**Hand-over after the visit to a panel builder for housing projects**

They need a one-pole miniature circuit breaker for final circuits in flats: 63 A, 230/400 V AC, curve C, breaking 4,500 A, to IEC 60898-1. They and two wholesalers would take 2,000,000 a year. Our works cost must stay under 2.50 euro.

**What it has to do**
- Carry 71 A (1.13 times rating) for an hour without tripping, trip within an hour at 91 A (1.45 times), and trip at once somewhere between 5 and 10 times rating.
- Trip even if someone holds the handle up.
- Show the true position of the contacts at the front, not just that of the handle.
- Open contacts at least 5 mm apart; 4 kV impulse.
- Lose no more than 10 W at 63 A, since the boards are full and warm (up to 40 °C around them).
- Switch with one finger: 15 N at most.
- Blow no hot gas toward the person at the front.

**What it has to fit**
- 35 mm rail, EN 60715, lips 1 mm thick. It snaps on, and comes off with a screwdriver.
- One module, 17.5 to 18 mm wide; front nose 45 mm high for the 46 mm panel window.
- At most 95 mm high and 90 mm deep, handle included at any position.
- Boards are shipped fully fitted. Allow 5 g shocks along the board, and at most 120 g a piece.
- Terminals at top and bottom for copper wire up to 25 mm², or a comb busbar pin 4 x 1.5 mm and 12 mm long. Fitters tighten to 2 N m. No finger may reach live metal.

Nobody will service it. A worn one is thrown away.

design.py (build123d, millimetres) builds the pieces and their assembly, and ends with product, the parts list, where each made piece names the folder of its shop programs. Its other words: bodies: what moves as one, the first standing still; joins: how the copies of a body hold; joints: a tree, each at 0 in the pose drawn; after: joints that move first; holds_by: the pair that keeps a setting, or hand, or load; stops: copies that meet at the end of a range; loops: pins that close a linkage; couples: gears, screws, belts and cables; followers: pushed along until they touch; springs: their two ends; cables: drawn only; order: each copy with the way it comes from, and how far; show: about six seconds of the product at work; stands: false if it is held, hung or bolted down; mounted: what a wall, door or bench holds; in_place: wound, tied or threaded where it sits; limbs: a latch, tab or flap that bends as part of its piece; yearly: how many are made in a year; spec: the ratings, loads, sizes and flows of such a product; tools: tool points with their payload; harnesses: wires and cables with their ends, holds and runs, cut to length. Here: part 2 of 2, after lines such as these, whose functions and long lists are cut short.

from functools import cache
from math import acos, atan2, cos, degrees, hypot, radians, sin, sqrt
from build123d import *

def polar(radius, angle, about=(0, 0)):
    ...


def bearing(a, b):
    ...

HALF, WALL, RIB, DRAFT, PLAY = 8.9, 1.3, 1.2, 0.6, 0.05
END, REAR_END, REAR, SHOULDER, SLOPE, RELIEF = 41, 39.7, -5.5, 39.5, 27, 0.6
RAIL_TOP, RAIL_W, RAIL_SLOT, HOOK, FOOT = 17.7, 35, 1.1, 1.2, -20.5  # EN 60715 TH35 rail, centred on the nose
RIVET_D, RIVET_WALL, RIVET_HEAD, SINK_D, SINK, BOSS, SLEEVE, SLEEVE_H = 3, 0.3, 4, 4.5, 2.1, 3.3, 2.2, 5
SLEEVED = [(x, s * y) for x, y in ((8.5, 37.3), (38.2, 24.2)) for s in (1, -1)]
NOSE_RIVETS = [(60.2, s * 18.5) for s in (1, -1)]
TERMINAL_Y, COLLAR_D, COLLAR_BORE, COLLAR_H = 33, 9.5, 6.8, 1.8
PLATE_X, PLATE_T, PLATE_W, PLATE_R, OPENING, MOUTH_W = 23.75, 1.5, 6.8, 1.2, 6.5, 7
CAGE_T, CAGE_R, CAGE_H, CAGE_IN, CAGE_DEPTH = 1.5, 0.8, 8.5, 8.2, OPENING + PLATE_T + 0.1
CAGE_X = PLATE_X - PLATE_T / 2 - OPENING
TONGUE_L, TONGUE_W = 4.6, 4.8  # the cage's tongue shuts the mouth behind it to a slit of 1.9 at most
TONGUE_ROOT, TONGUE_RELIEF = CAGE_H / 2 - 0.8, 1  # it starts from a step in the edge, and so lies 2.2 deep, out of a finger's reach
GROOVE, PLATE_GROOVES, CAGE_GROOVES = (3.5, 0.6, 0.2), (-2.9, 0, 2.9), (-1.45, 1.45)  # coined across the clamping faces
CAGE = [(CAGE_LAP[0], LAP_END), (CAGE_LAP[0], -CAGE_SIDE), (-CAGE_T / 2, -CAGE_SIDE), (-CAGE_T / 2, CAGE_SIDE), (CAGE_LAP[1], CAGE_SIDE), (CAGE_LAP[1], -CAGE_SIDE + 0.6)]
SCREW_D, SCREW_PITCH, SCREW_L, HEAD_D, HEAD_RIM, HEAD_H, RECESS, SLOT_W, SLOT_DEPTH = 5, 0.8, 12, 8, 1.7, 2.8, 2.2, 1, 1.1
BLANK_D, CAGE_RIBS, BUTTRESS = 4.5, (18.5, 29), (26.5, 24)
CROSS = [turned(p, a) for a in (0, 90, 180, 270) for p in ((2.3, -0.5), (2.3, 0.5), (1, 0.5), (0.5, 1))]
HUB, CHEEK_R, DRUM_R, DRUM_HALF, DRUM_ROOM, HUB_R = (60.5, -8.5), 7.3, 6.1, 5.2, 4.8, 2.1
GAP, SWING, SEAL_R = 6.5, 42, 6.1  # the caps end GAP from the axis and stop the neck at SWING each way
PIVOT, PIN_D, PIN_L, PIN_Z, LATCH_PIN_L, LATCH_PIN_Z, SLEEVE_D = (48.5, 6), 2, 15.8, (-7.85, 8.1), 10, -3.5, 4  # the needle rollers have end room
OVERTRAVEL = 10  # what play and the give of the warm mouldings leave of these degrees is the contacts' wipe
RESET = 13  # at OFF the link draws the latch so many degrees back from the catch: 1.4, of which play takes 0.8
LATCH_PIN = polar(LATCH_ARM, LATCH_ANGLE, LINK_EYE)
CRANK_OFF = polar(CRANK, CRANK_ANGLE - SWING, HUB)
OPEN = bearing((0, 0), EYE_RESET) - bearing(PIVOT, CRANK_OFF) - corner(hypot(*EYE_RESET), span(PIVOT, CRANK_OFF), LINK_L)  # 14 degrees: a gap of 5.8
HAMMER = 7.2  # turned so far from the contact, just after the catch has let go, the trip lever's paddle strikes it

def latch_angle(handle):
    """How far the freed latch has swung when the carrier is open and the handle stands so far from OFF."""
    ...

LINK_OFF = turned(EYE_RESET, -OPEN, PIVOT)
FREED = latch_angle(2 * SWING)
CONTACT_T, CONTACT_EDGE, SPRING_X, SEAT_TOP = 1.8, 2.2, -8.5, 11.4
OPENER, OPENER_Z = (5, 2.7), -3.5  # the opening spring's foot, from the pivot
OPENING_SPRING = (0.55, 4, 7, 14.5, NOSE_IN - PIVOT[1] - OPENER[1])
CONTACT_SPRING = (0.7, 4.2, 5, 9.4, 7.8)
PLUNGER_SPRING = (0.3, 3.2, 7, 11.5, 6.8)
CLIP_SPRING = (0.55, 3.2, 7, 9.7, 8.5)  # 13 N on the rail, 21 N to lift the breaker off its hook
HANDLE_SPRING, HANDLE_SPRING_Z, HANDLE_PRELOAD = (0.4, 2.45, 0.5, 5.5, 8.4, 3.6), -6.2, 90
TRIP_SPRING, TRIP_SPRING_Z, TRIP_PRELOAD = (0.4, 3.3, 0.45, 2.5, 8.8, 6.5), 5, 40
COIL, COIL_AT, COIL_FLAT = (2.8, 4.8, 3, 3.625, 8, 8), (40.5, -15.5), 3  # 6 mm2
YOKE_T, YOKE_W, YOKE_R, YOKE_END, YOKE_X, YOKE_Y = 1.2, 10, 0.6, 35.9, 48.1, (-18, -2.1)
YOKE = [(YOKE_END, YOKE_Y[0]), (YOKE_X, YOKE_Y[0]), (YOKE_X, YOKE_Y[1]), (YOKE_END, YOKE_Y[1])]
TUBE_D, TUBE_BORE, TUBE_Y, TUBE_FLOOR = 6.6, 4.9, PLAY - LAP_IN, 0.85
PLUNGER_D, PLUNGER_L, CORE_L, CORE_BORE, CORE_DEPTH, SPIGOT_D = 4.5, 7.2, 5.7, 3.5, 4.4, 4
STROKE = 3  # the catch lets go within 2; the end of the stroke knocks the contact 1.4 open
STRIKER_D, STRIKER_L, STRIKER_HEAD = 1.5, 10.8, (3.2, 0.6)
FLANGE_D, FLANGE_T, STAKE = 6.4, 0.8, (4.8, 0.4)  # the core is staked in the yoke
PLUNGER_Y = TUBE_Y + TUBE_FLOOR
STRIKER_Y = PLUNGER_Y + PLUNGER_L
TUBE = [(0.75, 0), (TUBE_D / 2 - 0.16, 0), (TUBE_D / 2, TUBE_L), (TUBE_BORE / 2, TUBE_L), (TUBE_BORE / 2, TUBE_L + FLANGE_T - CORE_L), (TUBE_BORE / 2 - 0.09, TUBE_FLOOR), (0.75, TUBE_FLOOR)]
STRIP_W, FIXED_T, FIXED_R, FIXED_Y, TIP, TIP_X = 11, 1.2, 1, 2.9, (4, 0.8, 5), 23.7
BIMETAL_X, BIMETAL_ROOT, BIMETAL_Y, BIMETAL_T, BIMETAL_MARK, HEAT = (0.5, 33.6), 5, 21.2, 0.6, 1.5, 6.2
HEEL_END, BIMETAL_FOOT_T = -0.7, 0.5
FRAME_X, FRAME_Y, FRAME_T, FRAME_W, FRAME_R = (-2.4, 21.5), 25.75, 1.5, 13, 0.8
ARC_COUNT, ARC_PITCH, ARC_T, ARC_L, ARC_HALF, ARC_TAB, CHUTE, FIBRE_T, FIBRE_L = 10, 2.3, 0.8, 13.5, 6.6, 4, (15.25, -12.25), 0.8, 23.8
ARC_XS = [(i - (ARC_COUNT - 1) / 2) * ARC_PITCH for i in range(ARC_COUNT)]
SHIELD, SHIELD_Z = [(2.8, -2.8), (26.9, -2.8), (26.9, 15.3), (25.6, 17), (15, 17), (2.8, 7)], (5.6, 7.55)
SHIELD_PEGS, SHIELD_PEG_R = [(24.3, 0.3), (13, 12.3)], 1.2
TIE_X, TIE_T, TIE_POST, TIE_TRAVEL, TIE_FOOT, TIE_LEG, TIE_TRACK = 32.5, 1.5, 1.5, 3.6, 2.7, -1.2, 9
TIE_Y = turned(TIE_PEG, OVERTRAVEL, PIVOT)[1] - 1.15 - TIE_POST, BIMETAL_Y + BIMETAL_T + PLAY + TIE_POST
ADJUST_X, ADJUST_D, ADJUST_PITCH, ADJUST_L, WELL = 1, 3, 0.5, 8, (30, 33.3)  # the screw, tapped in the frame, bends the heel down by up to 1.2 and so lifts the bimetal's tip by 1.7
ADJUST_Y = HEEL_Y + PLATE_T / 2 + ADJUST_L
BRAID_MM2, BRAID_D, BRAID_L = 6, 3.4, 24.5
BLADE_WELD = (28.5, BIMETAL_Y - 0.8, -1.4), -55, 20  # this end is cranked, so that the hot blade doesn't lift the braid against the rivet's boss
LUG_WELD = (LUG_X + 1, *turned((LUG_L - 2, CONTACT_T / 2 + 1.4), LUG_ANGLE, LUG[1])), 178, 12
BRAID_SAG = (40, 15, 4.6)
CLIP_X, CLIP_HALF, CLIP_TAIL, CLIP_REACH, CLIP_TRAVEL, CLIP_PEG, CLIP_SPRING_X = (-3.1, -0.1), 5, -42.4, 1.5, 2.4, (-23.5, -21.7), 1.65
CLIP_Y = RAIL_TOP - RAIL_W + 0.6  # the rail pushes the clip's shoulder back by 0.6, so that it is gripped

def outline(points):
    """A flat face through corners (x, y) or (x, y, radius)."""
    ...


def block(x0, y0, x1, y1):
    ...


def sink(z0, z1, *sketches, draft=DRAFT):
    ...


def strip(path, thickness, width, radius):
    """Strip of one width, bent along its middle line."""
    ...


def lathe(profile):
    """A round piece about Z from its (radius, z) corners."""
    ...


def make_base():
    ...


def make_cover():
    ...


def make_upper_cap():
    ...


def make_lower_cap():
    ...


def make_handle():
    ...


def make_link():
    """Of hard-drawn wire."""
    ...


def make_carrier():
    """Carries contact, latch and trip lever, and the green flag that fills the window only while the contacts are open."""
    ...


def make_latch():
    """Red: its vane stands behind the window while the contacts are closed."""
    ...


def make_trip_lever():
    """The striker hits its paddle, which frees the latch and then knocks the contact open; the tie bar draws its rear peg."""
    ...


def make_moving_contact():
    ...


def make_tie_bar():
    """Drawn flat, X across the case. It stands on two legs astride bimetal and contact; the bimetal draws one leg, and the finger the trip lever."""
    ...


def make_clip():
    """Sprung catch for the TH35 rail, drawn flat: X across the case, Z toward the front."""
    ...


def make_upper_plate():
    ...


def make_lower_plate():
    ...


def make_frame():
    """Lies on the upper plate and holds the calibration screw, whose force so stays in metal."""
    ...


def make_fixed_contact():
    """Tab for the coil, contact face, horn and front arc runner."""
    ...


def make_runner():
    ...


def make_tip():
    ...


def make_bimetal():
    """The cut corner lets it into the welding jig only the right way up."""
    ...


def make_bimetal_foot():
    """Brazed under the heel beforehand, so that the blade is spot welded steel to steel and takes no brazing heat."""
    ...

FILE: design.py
def make_yoke():
    with BuildPart() as yoke:
        add(strip(YOKE, YOKE_T, YOKE_W, YOKE_R))
        for y, d in zip(YOKE_Y, (TUBE_D + 0.1, SPIGOT_D)):
            with Locations(Pos(COIL_AT[0], y) * Rot(X=90)):
                Cylinder(d / 2, 2 * YOKE_T, mode=Mode.SUBTRACT)
    return yoke.part


def make_tube():
    return lathe(TUBE)


def make_plunger():
    r = PLUNGER_D / 2
    return lathe([(0, 0), (r, 0, 0.3), (r, PLUNGER_L, 0.3), (0, PLUNGER_L)])


def core_profile(staked):
    """Before it is staked, its spigot is longer by the head's metal."""
    r, guide, y = SPIGOT_D / 2 - PLAY, STRIKER_D / 2 + 0.1, CORE_L + YOKE_T
    end = [(r, y), (STAKE[0] / 2, y), (STAKE[0] / 2, y + STAKE[1])] if staked else [(r, y + STAKE[1] * (STAKE[0] ** 2 / 4 - guide**2) / (r * r - guide**2))]
    return [(CORE_BORE / 2, 0), (TUBE_BORE / 2 + 0.02, 0), (TUBE_BORE / 2 + 0.02, CORE_L - FLANGE_T), (FLANGE_D / 2, CORE_L - FLANGE_T), (FLANGE_D / 2, CORE_L),
            (r, CORE_L), *end, (guide, end[-1][1]), (guide, CORE_DEPTH), (CORE_BORE / 2, CORE_DEPTH)]


STRIKER = [(0, 0), (STRIKER_HEAD[0] / 2, 0), (STRIKER_HEAD[0] / 2, STRIKER_HEAD[1]), (STRIKER_D / 2, STRIKER_HEAD[1]), (STRIKER_D / 2, STRIKER_L), (0, STRIKER_L)]


def make_core():
    """Knurled where it is pressed into the tube."""
    return lathe(core_profile(staked=True))


def make_striker():
    return lathe(STRIKER)


def wound(wire, radius, pitch, turns, first, last):
    """Wire wound right-handed about Z, from +X, with level legs."""
    with BuildPart() as part:
        with BuildLine() as path:
            Helix(pitch, pitch * turns, radius)
        with BuildSketch(Plane.XZ):
            with Locations((radius, 0)):
                Circle(wire / 2)
        sweep(path=path.wire(), is_frenet=True)
        ends = part.faces().sort_by(SortBy.AREA)[:2].sort_by(Axis.Z)
        for end, length, way in zip(ends, (first, last), (-90, 360 * turns + 90)):
            extrude(end, length, dir=(*polar(1, way), 0))
    return part.part


def make_coil():
    """Of enamelled wire; its ends are stripped and pressed flat to lie on their tabs."""
    wire, radius, pitch, turns, first, last = COIL
    thick, wide, taper = 0.4 * wire, 1.96 * wire, 1.2 * wire
    plain = first - COIL_FLAT - taper
    with BuildPart() as end:
        with BuildSketch(Plane.XZ.offset(plain)):
            Circle(wire / 2)
        with BuildSketch(Plane.XZ.offset(plain + taper)):
            with Locations((0, (thick - wire) / 2)):
                Rectangle(wide, thick)
        loft()
        extrude(end.faces().sort_by(Axis.Y)[0], COIL_FLAT)
    with BuildPart() as coil:
        add(wound(wire, radius, pitch, turns, plain, plain))
        add([Pos(radius, 0) * end.part, Rot(Z=360 * turns) * Pos(radius, 0, pitch * turns) * Rot(X=180) * end.part])
    return coil.part


def make_handle_spring():
    return wound(*HANDLE_SPRING)


def make_trip_spring():
    return wound(*TRIP_SPRING)


def coiled(wire, outside, coils, free, fitted):
    return lathe([(outside / 2 - wire, 0), (outside / 2, 0), (outside / 2, fitted), (outside / 2 - wire, fitted)])


def make_opening_spring():
    return coiled(*OPENING_SPRING)


def make_contact_spring():
    return coiled(*CONTACT_SPRING)


def make_plunger_spring():
    return coiled(*PLUNGER_SPRING)


def make_clip_spring():
    return coiled(*CLIP_SPRING)


def arc_plate_corners():
    top, tab = ARC_L / 2, ARC_TAB / 2 + 0.04
    half = [(ARC_HALF, -top, 0.5), (ARC_HALF, -tab), (ARC_HALF + FIBRE_T, -tab, 0.4), (ARC_HALF + FIBRE_T, tab, 0.4), (ARC_HALF, tab), (ARC_HALF, top, 0.5), (3.8, top, 0.5)]
    return [*half, (0, -1, 0.8), *[(-p[0], *p[1:]) for p in half[::-1]]]


def make_arc_plate():
    """Its notch points toward the contacts."""
    with BuildPart() as plate:
        with BuildSketch():
            add(outline(arc_plate_corners()))
        extrude(amount=ARC_T / 2, both=True)
    return plate.part


def make_chute_cheek():
    with BuildPart() as cheek:
        with BuildSketch():
            RectangleRounded(FIBRE_L, ARC_L, 0.5)
            with Locations(*[(x, 0) for x in ARC_XS]):
                Rectangle(ARC_T, ARC_TAB, mode=Mode.SUBTRACT)
        extrude(amount=FIBRE_T / 2, both=True)
    return cheek.part


def make_arc_shield():
    """Lines the side wall beside the contacts."""
    with BuildPart() as shield:
        with BuildSketch():
            add(outline([(*p, 1) for p in SHIELD]))
            with Locations(*SHIELD_PEGS):
                Circle(SHIELD_PEG_R + 0.1, mode=Mode.SUBTRACT)
        extrude(amount=SHIELD_Z[1] - SHIELD_Z[0])
    return shield.part


def make_cage():
    """A folded box with a tongue at its outer edge; the screw runs through both layers of its lap."""
    with BuildPart() as cage:
        add(strip(CAGE, CAGE_T, CAGE_H, CAGE_R))
        sink(CAGE_H / 2, TONGUE_ROOT, block(-CAGE_H, -CAGE_H, CAGE_R + TONGUE_RELIEF, CAGE_H), draft=0)
        top = TONGUE_ROOT + CAGE_R + CAGE_T / 2
        add(Rot(X=90) * strip([(-CAGE_T / 2, 0), (-CAGE_T / 2, top), (-TONGUE_L, top)], CAGE_T, TONGUE_W, CAGE_R))
        with Locations(*[(0, 0, z) for z in CAGE_GROOVES]):
            Box(2 * GROOVE[2], *GROOVE[:2], mode=Mode.SUBTRACT)
        with Locations(Pos(CAGE_DEPTH + CAGE_T, 0) * Rot(Y=90)):
            Cylinder(SCREW_D / 2, 4 * CAGE_T, mode=Mode.SUBTRACT)
    return cage.part


def make_screw():
    with BuildPart() as screw:
        with BuildSketch(Plane.XZ):
            with BuildLine():
                Polyline((0, HEAD_H), (0, -SCREW_L), (SCREW_D / 2, -SCREW_L), (SCREW_D / 2, -SCREW_PITCH), (BLANK_D / 2, -SCREW_PITCH), (BLANK_D / 2, 0), (HEAD_D / 2, 0), (HEAD_D / 2, HEAD_RIM))
                TangentArc((0, HEAD_H), (HEAD_D / 2, HEAD_RIM), tangent=(1, 0))
            make_face()
        revolve(axis=Axis.Z)
        sink(HEAD_H, HEAD_H - RECESS, outline(CROSS), draft=0)
        sink(HEAD_H, HEAD_H - SLOT_DEPTH, block(-HEAD_D, -SLOT_W / 2, HEAD_D, SLOT_W / 2), draft=0)
    return screw.part


def make_rivet():
    """As set."""
    grip, r = HALF - SINK, RIVET_D / 2
    half = [(r, grip), (RIVET_HEAD / 2, grip), (RIVET_HEAD / 2, grip + 0.5, 0.3), (r - RIVET_WALL, grip + 0.5, 0.4)]
    return lathe([*half, *[(p[0], -p[1], *p[2:]) for p in half[::-1]]])


def dowel(length):
    r = PIN_D / 2
    return lathe([(0, 0), (r - 0.2, 0), (r, 0.2), (r, length - 0.2), (r - 0.2, length), (0, length)])


def make_adjuster():
    with BuildPart() as screw:
        add(lathe([(0, 0), (ADJUST_D / 2, 0), (ADJUST_D / 2, 0.35 - ADJUST_L), (ADJUST_D / 2 - 0.35, -ADJUST_L), (0, -ADJUST_L)]))
        with BuildSketch():
            RegularPolygon(0.75, 6, major_radius=False)
        extrude(amount=-2, mode=Mode.SUBTRACT)
    return screw.part


def make_seal():
    """A drop of resin that locks the calibration screw and covers it."""
    with BuildPart() as seal:
        Cylinder(ADJUST_D / 2 + 0.1, WELL[1] - ADJUST_Y - 0.1, align=(Align.CENTER, Align.CENTER, Align.MIN))
    return seal.part


LIFT = -CLIP_TAIL
CASE = Pos(Z=LIFT) * Rot(X=90)
ARM = CASE * Pos(*PIVOT) * Rot(Z=-OPEN)
UPWARD = Rot(X=-90)
FLAT = Rot(Y=-90)
CORE_Y = STRIKER_Y + STROKE


def at(x, y, z=0, frame=CASE):
    return list((frame * Pos(x, y, z)).position)


if __name__ == "__main__":
    rivet, pin, cage, screw, arc_plate, cheek, shield = make_rivet(), dowel(PIN_L), make_cage(), make_screw(), make_arc_plate(), make_chute_cheek(), make_arc_shield()
    assembly = Compound(children=[
        CASE * make_base(),  # Base-1
        CASE * make_cover(),  # Cover-1
        CASE * make_upper_cap(),  # Upper cap-1
        CASE * Rot(X=180) * make_lower_cap(),  # Lower cap-1
        *[CASE * Pos(*p) * rivet for p in SLEEVED + NOSE_RIVETS],  # Rivet
        *[CASE * Pos(*p, PIN_Z[0]) * pin for p in (HUB, PIVOT)],  # Pivot pin
        CASE * Pos(*HUB) * Rot(Z=-SWING) * make_handle(),  # Handle-1
        CASE * Pos(*HUB, HANDLE_SPRING_Z) * Rot(Z=-90) * make_handle_spring(),  # Handle spring-1
        CASE * Pos(*CRANK_OFF) * Rot(Z=bearing(CRANK_OFF, LINK_OFF)) * make_link(),  # Link-1
        ARM * make_carrier(),  # Carrier-1
        ARM * Pos(*LATCH_PIN, LATCH_PIN_Z) * dowel(LATCH_PIN_L),  # Latch pin-1
        ARM * make_latch().rotate(Axis((*LATCH_PIN, 0), (0, 0, 1)), RESET),  # Latch-1
        ARM * make_trip_lever(),  # Trip lever-1
        ARM * Pos(Z=TRIP_SPRING_Z) * Rot(Z=-90) * make_trip_spring(),  # Trip spring-1
        ARM * make_moving_contact(),  # Moving contact-1
        ARM * Pos(SPRING_X, CONTACT_EDGE) * UPWARD * make_contact_spring(),  # Contact spring-1
        CASE * Pos(*PIVOT) * Pos(*OPENER, OPENER_Z) * UPWARD * make_opening_spring(),  # Opening spring-1
        CASE * make_upper_plate(),  # Upper plate-1
        CASE * Pos(0, FRAME_Y) * UPWARD * make_frame(),  # Bimetal frame-1
        CASE * Pos((HEEL_END + BIMETAL_ROOT) / 2, BIMETAL_Y + BIMETAL_T) * UPWARD * make_bimetal_foot(),  # Bimetal foot-1
        CASE * Pos(BIMETAL_X[0], BIMETAL_Y) * make_bimetal(),  # Bimetal-1
        CASE * make_runner(),  # Arc runner-1
        CASE * Pos(TIE_X, 0) * FLAT * make_tie_bar(),  # Tie bar-1
        CASE * Pos(ADJUST_X, ADJUST_Y) * UPWARD * make_adjuster(),  # Calibration screw-1
        CASE * Pos(ADJUST_X, ADJUST_Y) * UPWARD * make_seal(),  # Calibration seal-1
        CASE * make_fixed_contact(),  # Fixed contact-1
        CASE * Pos(TIP_X, FIXED_Y + (FIXED_T + TIP[1]) / 2) * make_tip(),  # Contact tip-1
        CASE * Pos(*COIL_AT) * UPWARD * Rot(Z=-180 * (COIL[3] % 1)) * make_coil(),  # Coil-1
        CASE * make_lower_plate(),  # Lower plate-1
        CASE * make_yoke(),  # Yoke-1
        CASE * Pos(COIL_AT[0], TUBE_Y) * UPWARD * make_tube(),  # Coil tube-1
        CASE * Pos(COIL_AT[0], PLUNGER_Y) * UPWARD * make_plunger(),  # Plunger-1
        CASE * Pos(COIL_AT[0], STRIKER_Y) * UPWARD * make_striker(),  # Striker-1
        CASE * Pos(COIL_AT[0], STRIKER_Y + STRIKER_HEAD[1]) * UPWARD * make_plunger_spring(),  # Plunger spring-1
        CASE * Pos(COIL_AT[0], CORE_Y) * UPWARD * make_core(),  # Core-1
        *[CASE * Pos(CHUTE[0] + x, CHUTE[1]) * FLAT * arc_plate for x in ARC_XS],  # Arc plate
        *[CASE * Pos(*CHUTE, s * (ARC_HALF + FIBRE_T / 2)) * cheek for s in (-1, 1)],  # Chute cheek
        *[CASE * Pos(Z=z) * shield for z in (-SHIELD_Z[1], SHIELD_Z[0])],  # Arc shield
        *[CASE * Pos(CAGE_X, s * TERMINAL_Y) * Rot(X=-90 * s) * cage for s in (1, -1)],  # Cage
        *[CASE * Pos(PLATE_X + PLATE_T / 2 + SCREW_L, s * TERMINAL_Y) * Rot(Y=90) * Rot(Z=30) * screw for s in (1, -1)],  # Terminal screw
        CASE * Rot(Y=90) * make_clip(),  # Rail clip-1
        CASE * Pos(CLIP_SPRING_X, CLIP_PEG[0] - CLIP_SPRING[4]) * UPWARD * make_clip_spring(),  # Clip spring-1
    ])

SIDE, UP, DOWN, AHEAD = [0, -1, 0], [0, 0, 1], [0, 0, -1], [1, 0, 0]
ON, AMPS = 2 * SWING, 63
TIGHT = 360 * OPENING / SCREW_PITCH
IVORY, NYLON, PBT = "#e6e2dc plastic", "PA6 V0", "PBT-GF30 V0"
ARC_PLATES = [f"Arc plate-{i + 1}" for i in range(ARC_COUNT)]
RIVETS = [f"Rivet-{i + 1}" for i in range(6)]
BLADE = BIMETAL_Y + BIMETAL_T / 2


def made(name, material, finish, **more):
    return {name: {"folder": name.lower().replace(" ", "_"), "material": material, "finish": finish, **more}}


def put(*copies, way=SIDE, travel=25):
    return {"put": list(copies), "from": way, "travel": travel}


def weld(copy, place, heading, lean, frame=CASE):
    """An end of the braid."""
    level, up = polar(1, lean)
    return {"on": copy, "by": "weld", "at": at(*place, frame), "out": at(*polar(level, heading), up, Rot(X=90))}


def legs(spring, z, frame):
    """The tips of a wound spring's two legs."""
    wire, radius, pitch, turns, first, last = spring
    return at(-first, -radius, z, frame), at(-last, radius, z + pitch * turns, frame)


def tripping(release, travel, seconds):
    """Handle up, release, contacts open; the handle falls back and the latch resets."""
    return [{"move": {"handle": ON, "latch": -RESET}, "seconds": 1}, {"move": {release: travel}, "seconds": seconds},
            {"move": {"handle": ON, "latch": -FREED}, "seconds": 0.3}, {"move": {release: 0}, "seconds": 0.3},
            *[{"move": {"handle": ON * i / 4, "latch": -latch_angle(ON * i / 4)}, "seconds": 0.12, "steady": True} for i in (3, 2, 1, 0)]]


HANDLE_LEGS, TRIP_LEGS = legs(HANDLE_SPRING, HANDLE_SPRING_Z, CASE * Pos(*HUB)), legs(TRIP_SPRING, TRIP_SPRING_Z, ARM)
OPENER_FOOT = PIVOT[0] + OPENER[0], PIVOT[1] + OPENER[1]

product = {
    "name": "Miniature circuit breaker, one pole, C63",
    "yearly": 2000000,
    "pieces": {
        **made("Base", NYLON, IVORY), **made("Cover", NYLON, IVORY), **made("Upper cap", NYLON, IVORY), **made("Lower cap", NYLON, IVORY),
        **made("Handle", NYLON, "#1f6fd0 plastic"), **made("Rail clip", "acetal (POM)", IVORY),
        **made("Carrier", PBT, "#1d7a45 plastic"), **made("Latch", PBT, "#c0281e plastic"), **made("Trip lever", PBT, "white plastic"),
        **made("Tie bar", PBT, "black plastic"), **made("Coil tube", PBT, "white plastic"),
        **made("Link", "stainless steel 304", "stainless steel"),
        **made("Moving contact", "copper ETP", "silver"), **made("Fixed contact", "copper ETP", "copper"), **made("Contact tip", "silver contact AgSnO2", "silver"),
        **made("Upper plate", "copper ETP", "silver"), **made("Lower plate", "copper ETP", "silver"), **made("Coil", "copper ETP", "copper"),
        **made("Bimetal", "bimetal strip steel", "stainless steel"), **made("Bimetal foot", "stainless steel 304", "stainless steel"),
        **made("Yoke", "steel DC01", "zinc steel"), **made("Calibration seal", "cast epoxy", "#c0281e plastic"),
        **made("Bimetal frame", "steel DC01", "copper", threads=[{"male": False, "d": ADJUST_D, "pitch": ADJUST_PITCH, "from": [ADJUST_X, 0, 0], "to": [ADJUST_X, 0, FRAME_T]}]),
        **made("Core", "cold-heading steel C10C", "zinc steel", set=True), **made("Plunger", "cold-heading steel C10C", "zinc steel"), **made("Striker", "brass C260", "brass"),
        **made("Arc runner", "copper ETP", "copper"), **made("Arc plate", "steel DC01", "nickel"),
        **made("Chute cheek", "vulcanised fibre", "#a8402c"), **made("Arc shield", "ceramic steatite", "white ceramic"),
        **made("Cage", "steel DC01", "zinc steel", threads=[{"male": False, "d": SCREW_D, "pitch": SCREW_PITCH, "from": [CAGE_DEPTH, 0, 0], "to": [CAGE_DEPTH + 2 * CAGE_T, 0, 0]}]),
        **made("Terminal screw", "bolt steel 23MnB4", "zinc steel", threads=[{"male": True, "d": SCREW_D, "pitch": SCREW_PITCH, "from": [0, 0, -SCREW_L], "to": [0, 0, -SCREW_PITCH]}]),
        **made("Handle spring", "spring steel", "steel", flexible=True), **made("Trip spring", "spring steel", "steel", flexible=True),
        **made("Opening spring", "spring steel", "steel"), **made("Contact spring", "spring steel", "steel"),
        **made("Plunger spring", "stainless steel 304", "stainless steel"), **made("Clip spring", "spring steel", "steel"),
        "Rivet": {"bought": "tubular rivet 3 x 0.3 x 15, head 4, nickel-plated brass", "material": "brass", "finish": "nickel", "grams": 0.35},
        "Pivot pin": {"bought": f"needle roller {PIN_D} x {PIN_L}, DIN 5402", "material": "steel", "finish": "steel", "grams": 0.39},
        "Latch pin": {"bought": f"grooved pin {PIN_D} x {LATCH_PIN_L}, half length, ISO 8745", "material": "steel", "finish": "steel", "grams": 0.25},
        "Calibration screw": {"bought": f"ISO4026 M3x{ADJUST_L}"},
    },
    "bodies": {
        "case": ["Base-1"], "handle": ["Handle-1"], "link": ["Link-1"], "carrier": ["Carrier-1", "Latch pin-1"], "latch": ["Latch-1"],
        "lever": ["Trip lever-1"], "contact": ["Moving contact-1"], "plunger": ["Plunger-1", "Striker-1"], "tie": ["Tie bar-1"], "clip": ["Rail clip-1"],
        **{f"{body} {i}": [f"{piece}-{i}"] for body, piece in (("screw", "Terminal screw"), ("cage", "Cage")) for i in (1, 2)},
    },
    "joins": [
        ["Coil-1", "Lower plate-1", "solder"], ["Coil-1", "Fixed contact-1", "solder"], ["Contact tip-1", "Fixed contact-1", "solder"],
        ["Upper plate-1", "Bimetal frame-1", "solder"], ["Arc runner-1", "Bimetal frame-1", "solder"], ["Bimetal foot-1", "Upper plate-1", "solder"],
        ["Bimetal-1", "Bimetal foot-1", "weld"],  # a spot weld
        ["Core-1", "Coil tube-1", "press"], ["Latch pin-1", "Carrier-1", "press"],  # on the core's knurl and the pin's grooves
        ["Core-1", "Yoke-1", "stake"],
        *[["Calibration seal-1", copy, "glue"] for copy in ("Calibration screw-1", "Base-1", "Cover-1")],
        *[[plate, f"Chute cheek-{i}", "press"] for plate in ARC_PLATES for i in (1, 2)],
        *[[rivet, shell, "stake"] for rivet in RIVETS for shell in ("Base-1", "Cover-1")],
    ],
    "joints": [
        {"name": "handle", "type": "hinge", "on": "case", "moves": "handle", "at": at(*HUB), "axis": SIDE, "range": [0, ON], "after": {"latch": 0}},
        {"name": "link", "type": "hinge", "on": "handle", "moves": "link", "at": at(*CRANK_OFF), "axis": SIDE},
        {"name": "carrier", "type": "hinge", "on": "case", "moves": "carrier", "at": at(*PIVOT), "axis": SIDE},
        {"name": "wipe", "type": "hinge", "on": "carrier", "moves": "contact", "at": at(*PIVOT), "axis": SIDE, "range": [-OVERTRAVEL - 5, 0]},
        {"name": "trip", "type": "hinge", "on": "carrier", "moves": "lever", "at": at(*PIVOT), "axis": SIDE, "range": [-OVERTRAVEL - HAMMER - 5, 0]},
        {"name": "plunger", "type": "slide", "on": "case", "moves": "plunger", "at": at(COIL_AT[0], STRIKER_Y), "axis": UP, "range": [0, STROKE], "after": {"handle": ON, "latch": -RESET}},
        {"name": "latch", "type": "hinge", "on": "carrier", "moves": "latch", "at": at(*LATCH_PIN, 0, ARM), "axis": SIDE, "range": [-FREED, 0], "after": {"handle": ON, "plunger": STROKE / 2}},
        {"name": "tie", "type": "slide", "on": "case", "moves": "tie", "at": at(TIE_X, TIE_Y[0]), "axis": UP, "range": [0, TIE_TRAVEL]},
        {"name": "clip", "type": "slide", "on": "case", "moves": "clip", "at": at(CLIP_X[1], CLIP_Y), "axis": DOWN, "range": [0, CLIP_TRAVEL]},
        *[{"name": f"screw {i}", "type": "hinge", "on": "case", "moves": f"screw {i}", "at": at(SHOULDER, y), "axis": [-1, 0, 0], "range": [0, TIGHT]} for i, y in ((1, TERMINAL_Y), (2, -TERMINAL_Y))],
        *[{"name": f"cage {i}", "type": "slide", "on": "case", "moves": f"cage {i}", "at": at(PLATE_X, y), "axis": AHEAD, "range": [0, OPENING]} for i, y in ((1, TERMINAL_Y), (2, -TERMINAL_Y))],
    ],
    "loops": [{"between": ["link", "latch"], "at": at(*LINK_OFF), "axis": SIDE}],
    "couples": [{"follows": f"cage {i}", "drive": f"screw {i}", "ratio": SCREW_PITCH / 360, "between": [f"Cage-{i}", f"Terminal screw-{i}"]} for i in (1, 2)],
    "limbs": [{"name": "heat", "of": "Bimetal-1", "box": [[BIMETAL_ROOT - BIMETAL_X[0], -1, -PLATE_W], [BIMETAL_X[1], 2, PLATE_W]],
               "at": at(BIMETAL_ROOT, BLADE), "axis": SIDE, "range": [0, HEAT], "holds_by": "load", "after": {"handle": ON, "latch": -RESET}}],
    "followers": [
        {"joint": "tie", "between": ["Tie bar-1", "heat"], "toward": -1},
        {"joint": "trip", "between": ["Trip lever-1", "Striker-1", "Tie bar-1", "Latch-1"], "toward": 1},
        {"joint": "wipe", "between": ["Moving contact-1", "Contact tip-1", "Trip lever-1"], "toward": 1},
    ],
    "stops": [
        {"joint": "handle", "at": 0, "between": ["Handle-1", "Lower cap-1"]}, {"joint": "handle", "at": ON, "between": ["Handle-1", "Upper cap-1"]},
        {"joint": "plunger", "at": 0, "between": ["Plunger-1", "Coil tube-1"]}, {"joint": "plunger", "at": STROKE, "between": ["Plunger-1", "Core-1"]},
        *[{"joint": "latch", "at": a, "between": ["Latch-1", "Carrier-1"]} for a in (0, -FREED)],
        *[{"joint": "clip", "at": a, "between": ["Rail clip-1", "Base-1"]} for a in (0, CLIP_TRAVEL)],
        *[{"joint": f"cage {i}", "at": OPENING, "between": [f"Cage-{i}", plate]} for i, plate in ((1, "Upper plate-1"), (2, "Lower plate-1"))],
    ],
    "springs": [
        {"copy": "Handle spring-1", "from": ["case", HANDLE_LEGS[0]], "to": ["handle", HANDLE_LEGS[1]]},
        {"copy": "Trip spring-1", "from": ["lever", TRIP_LEGS[0]], "to": ["carrier", TRIP_LEGS[1]]},
        {"copy": "Opening spring-1", "from": ["carrier", at(*OPENER_FOOT, OPENER_Z)], "to": ["case", at(OPENER_FOOT[0], OPENER_FOOT[1] + OPENING_SPRING[4], OPENER_Z)]},
        {"copy": "Contact spring-1", "from": ["contact", at(SPRING_X, CONTACT_EDGE, 0, ARM)], "to": ["carrier", at(SPRING_X, CONTACT_EDGE + CONTACT_SPRING[4], 0, ARM)]},
        {"copy": "Plunger spring-1", "from": ["plunger", at(COIL_AT[0], STRIKER_Y + STRIKER_HEAD[1])], "to": ["case", at(COIL_AT[0], CORE_Y + CORE_DEPTH)]},
        {"copy": "Clip spring-1", "from": ["case", at(CLIP_SPRING_X, CLIP_PEG[0] - CLIP_SPRING[4])], "to": ["clip", at(CLIP_SPRING_X, CLIP_PEG[0])]},
    ],

    # The braid is the only wire: net L, 63 A. It is resistance welded at both ends before any plastic is near, and hangs free in one bow, which deepens as the contacts close
    "harnesses": [{"name": "Braid", "after": "Moving contact-1",
                   "ends": {"blade": weld("heat", *BLADE_WELD), "lug": weld("Moving contact-1", *LUG_WELD, ARM)},
                   "runs": [["blade", BRAID_L, at(*BRAID_SAG), "lug"]],
                   "cables": [{"kind": f"1x{BRAID_MM2} mm2 bare flex, copper brown", "d": BRAID_D, "from": "blade", "to": "lug", "amps": AMPS}]}],
    "order": [
        {"group": "thermal", "steps": [{"put": ["Bimetal frame-1"]}, put("Upper plate-1", way=AHEAD), put("Bimetal foot-1", way=DOWN), put("Arc runner-1", way=DOWN),
                                       put("Bimetal-1", way=AHEAD, travel=40), put("Moving contact-1"), put("Calibration screw-1", way=UP), put("Cage-1", way=UP), put("Terminal screw-1", way=AHEAD)]},
        {"group": "armature", "steps": [{"put": ["Coil tube-1"]}, *[put(c, way=UP) for c in ("Plunger-1", "Striker-1", "Plunger spring-1", "Core-1")]]},
        {"group": "magnetic", "steps": [{"put": ["Fixed contact-1"]}, put("Contact tip-1", way=UP), put("Coil-1", way=AHEAD), put("Lower plate-1", way=DOWN),
                                        put("Yoke-1", way=AHEAD), put("@armature", way=DOWN), put("Cage-2", way=DOWN), put("Terminal screw-2", way=AHEAD)]},
        {"group": "chute", "steps": [{"put": ["Chute cheek-1"]}, put(*ARC_PLATES), put("Chute cheek-2")]},
        {"group": "arm", "steps": [{"put": ["Carrier-1"]}, *[put(c) for c in ("Latch pin-1", "Latch-1", "Contact spring-1")]]},
        {"put": ["Base-1"]}, put("Pivot pin-1", "Pivot pin-2", "Arc shield-1"), put("@magnetic"), put("@chute"), put("Upper cap-1", "Lower cap-1"),
        # The moving contact comes in on the thermal group's braid, and drops on the carrier's sleeve while the contact spring is held back
        *[put(c) for c in ("@arm", "Opening spring-1", "@thermal", "Trip lever-1", "Trip spring-1", "Tie bar-1", "Handle spring-1", "Handle-1", "Link-1", "Arc shield-2", "Rail clip-1", "Clip spring-1")],
        put("Cover-1"), put(*RIVETS), {"put": ["Calibration seal-1"], "in_place": "poured"},
    ],
    "show": [
        *tripping("plunger", STROKE, 0.3), *tripping("heat", HEAT, 0.6),
        {"move": {"screw 1": 720, "screw 2": 720, "clip": CLIP_TRAVEL}, "seconds": 0.8}, {"move": {"screw 1": 0, "screw 2": 0, "clip": 0}, "seconds": 0.6},
    ],
    "stands": False, "mounted": ["Base-1", "Cover-1"],
    "spec": {
        "volts": 230, "amps": AMPS, "hz": 50, "ka": 4.5, "bil_kv": 4, "watts_lost": 6, "ip": 20,
        "size": [78, 2 * HALF, 84.4], "grams": 100,
        "work": [{"drive": "handle", "by": "finger", "out": "carrier", "travel": round(OPEN + OVERTRAVEL)}],
        "mates": [["Base-1", "DIN foot", at(0, RAIL_TOP - RAIL_W / 2), [-1, 0, 0]],
                  ["Cover-1", "comb terminal"]],
        "swap": {"pull": AHEAD, "grip": "Cover-1", "release": "clip", "live": False, "tools": True},
    },
}
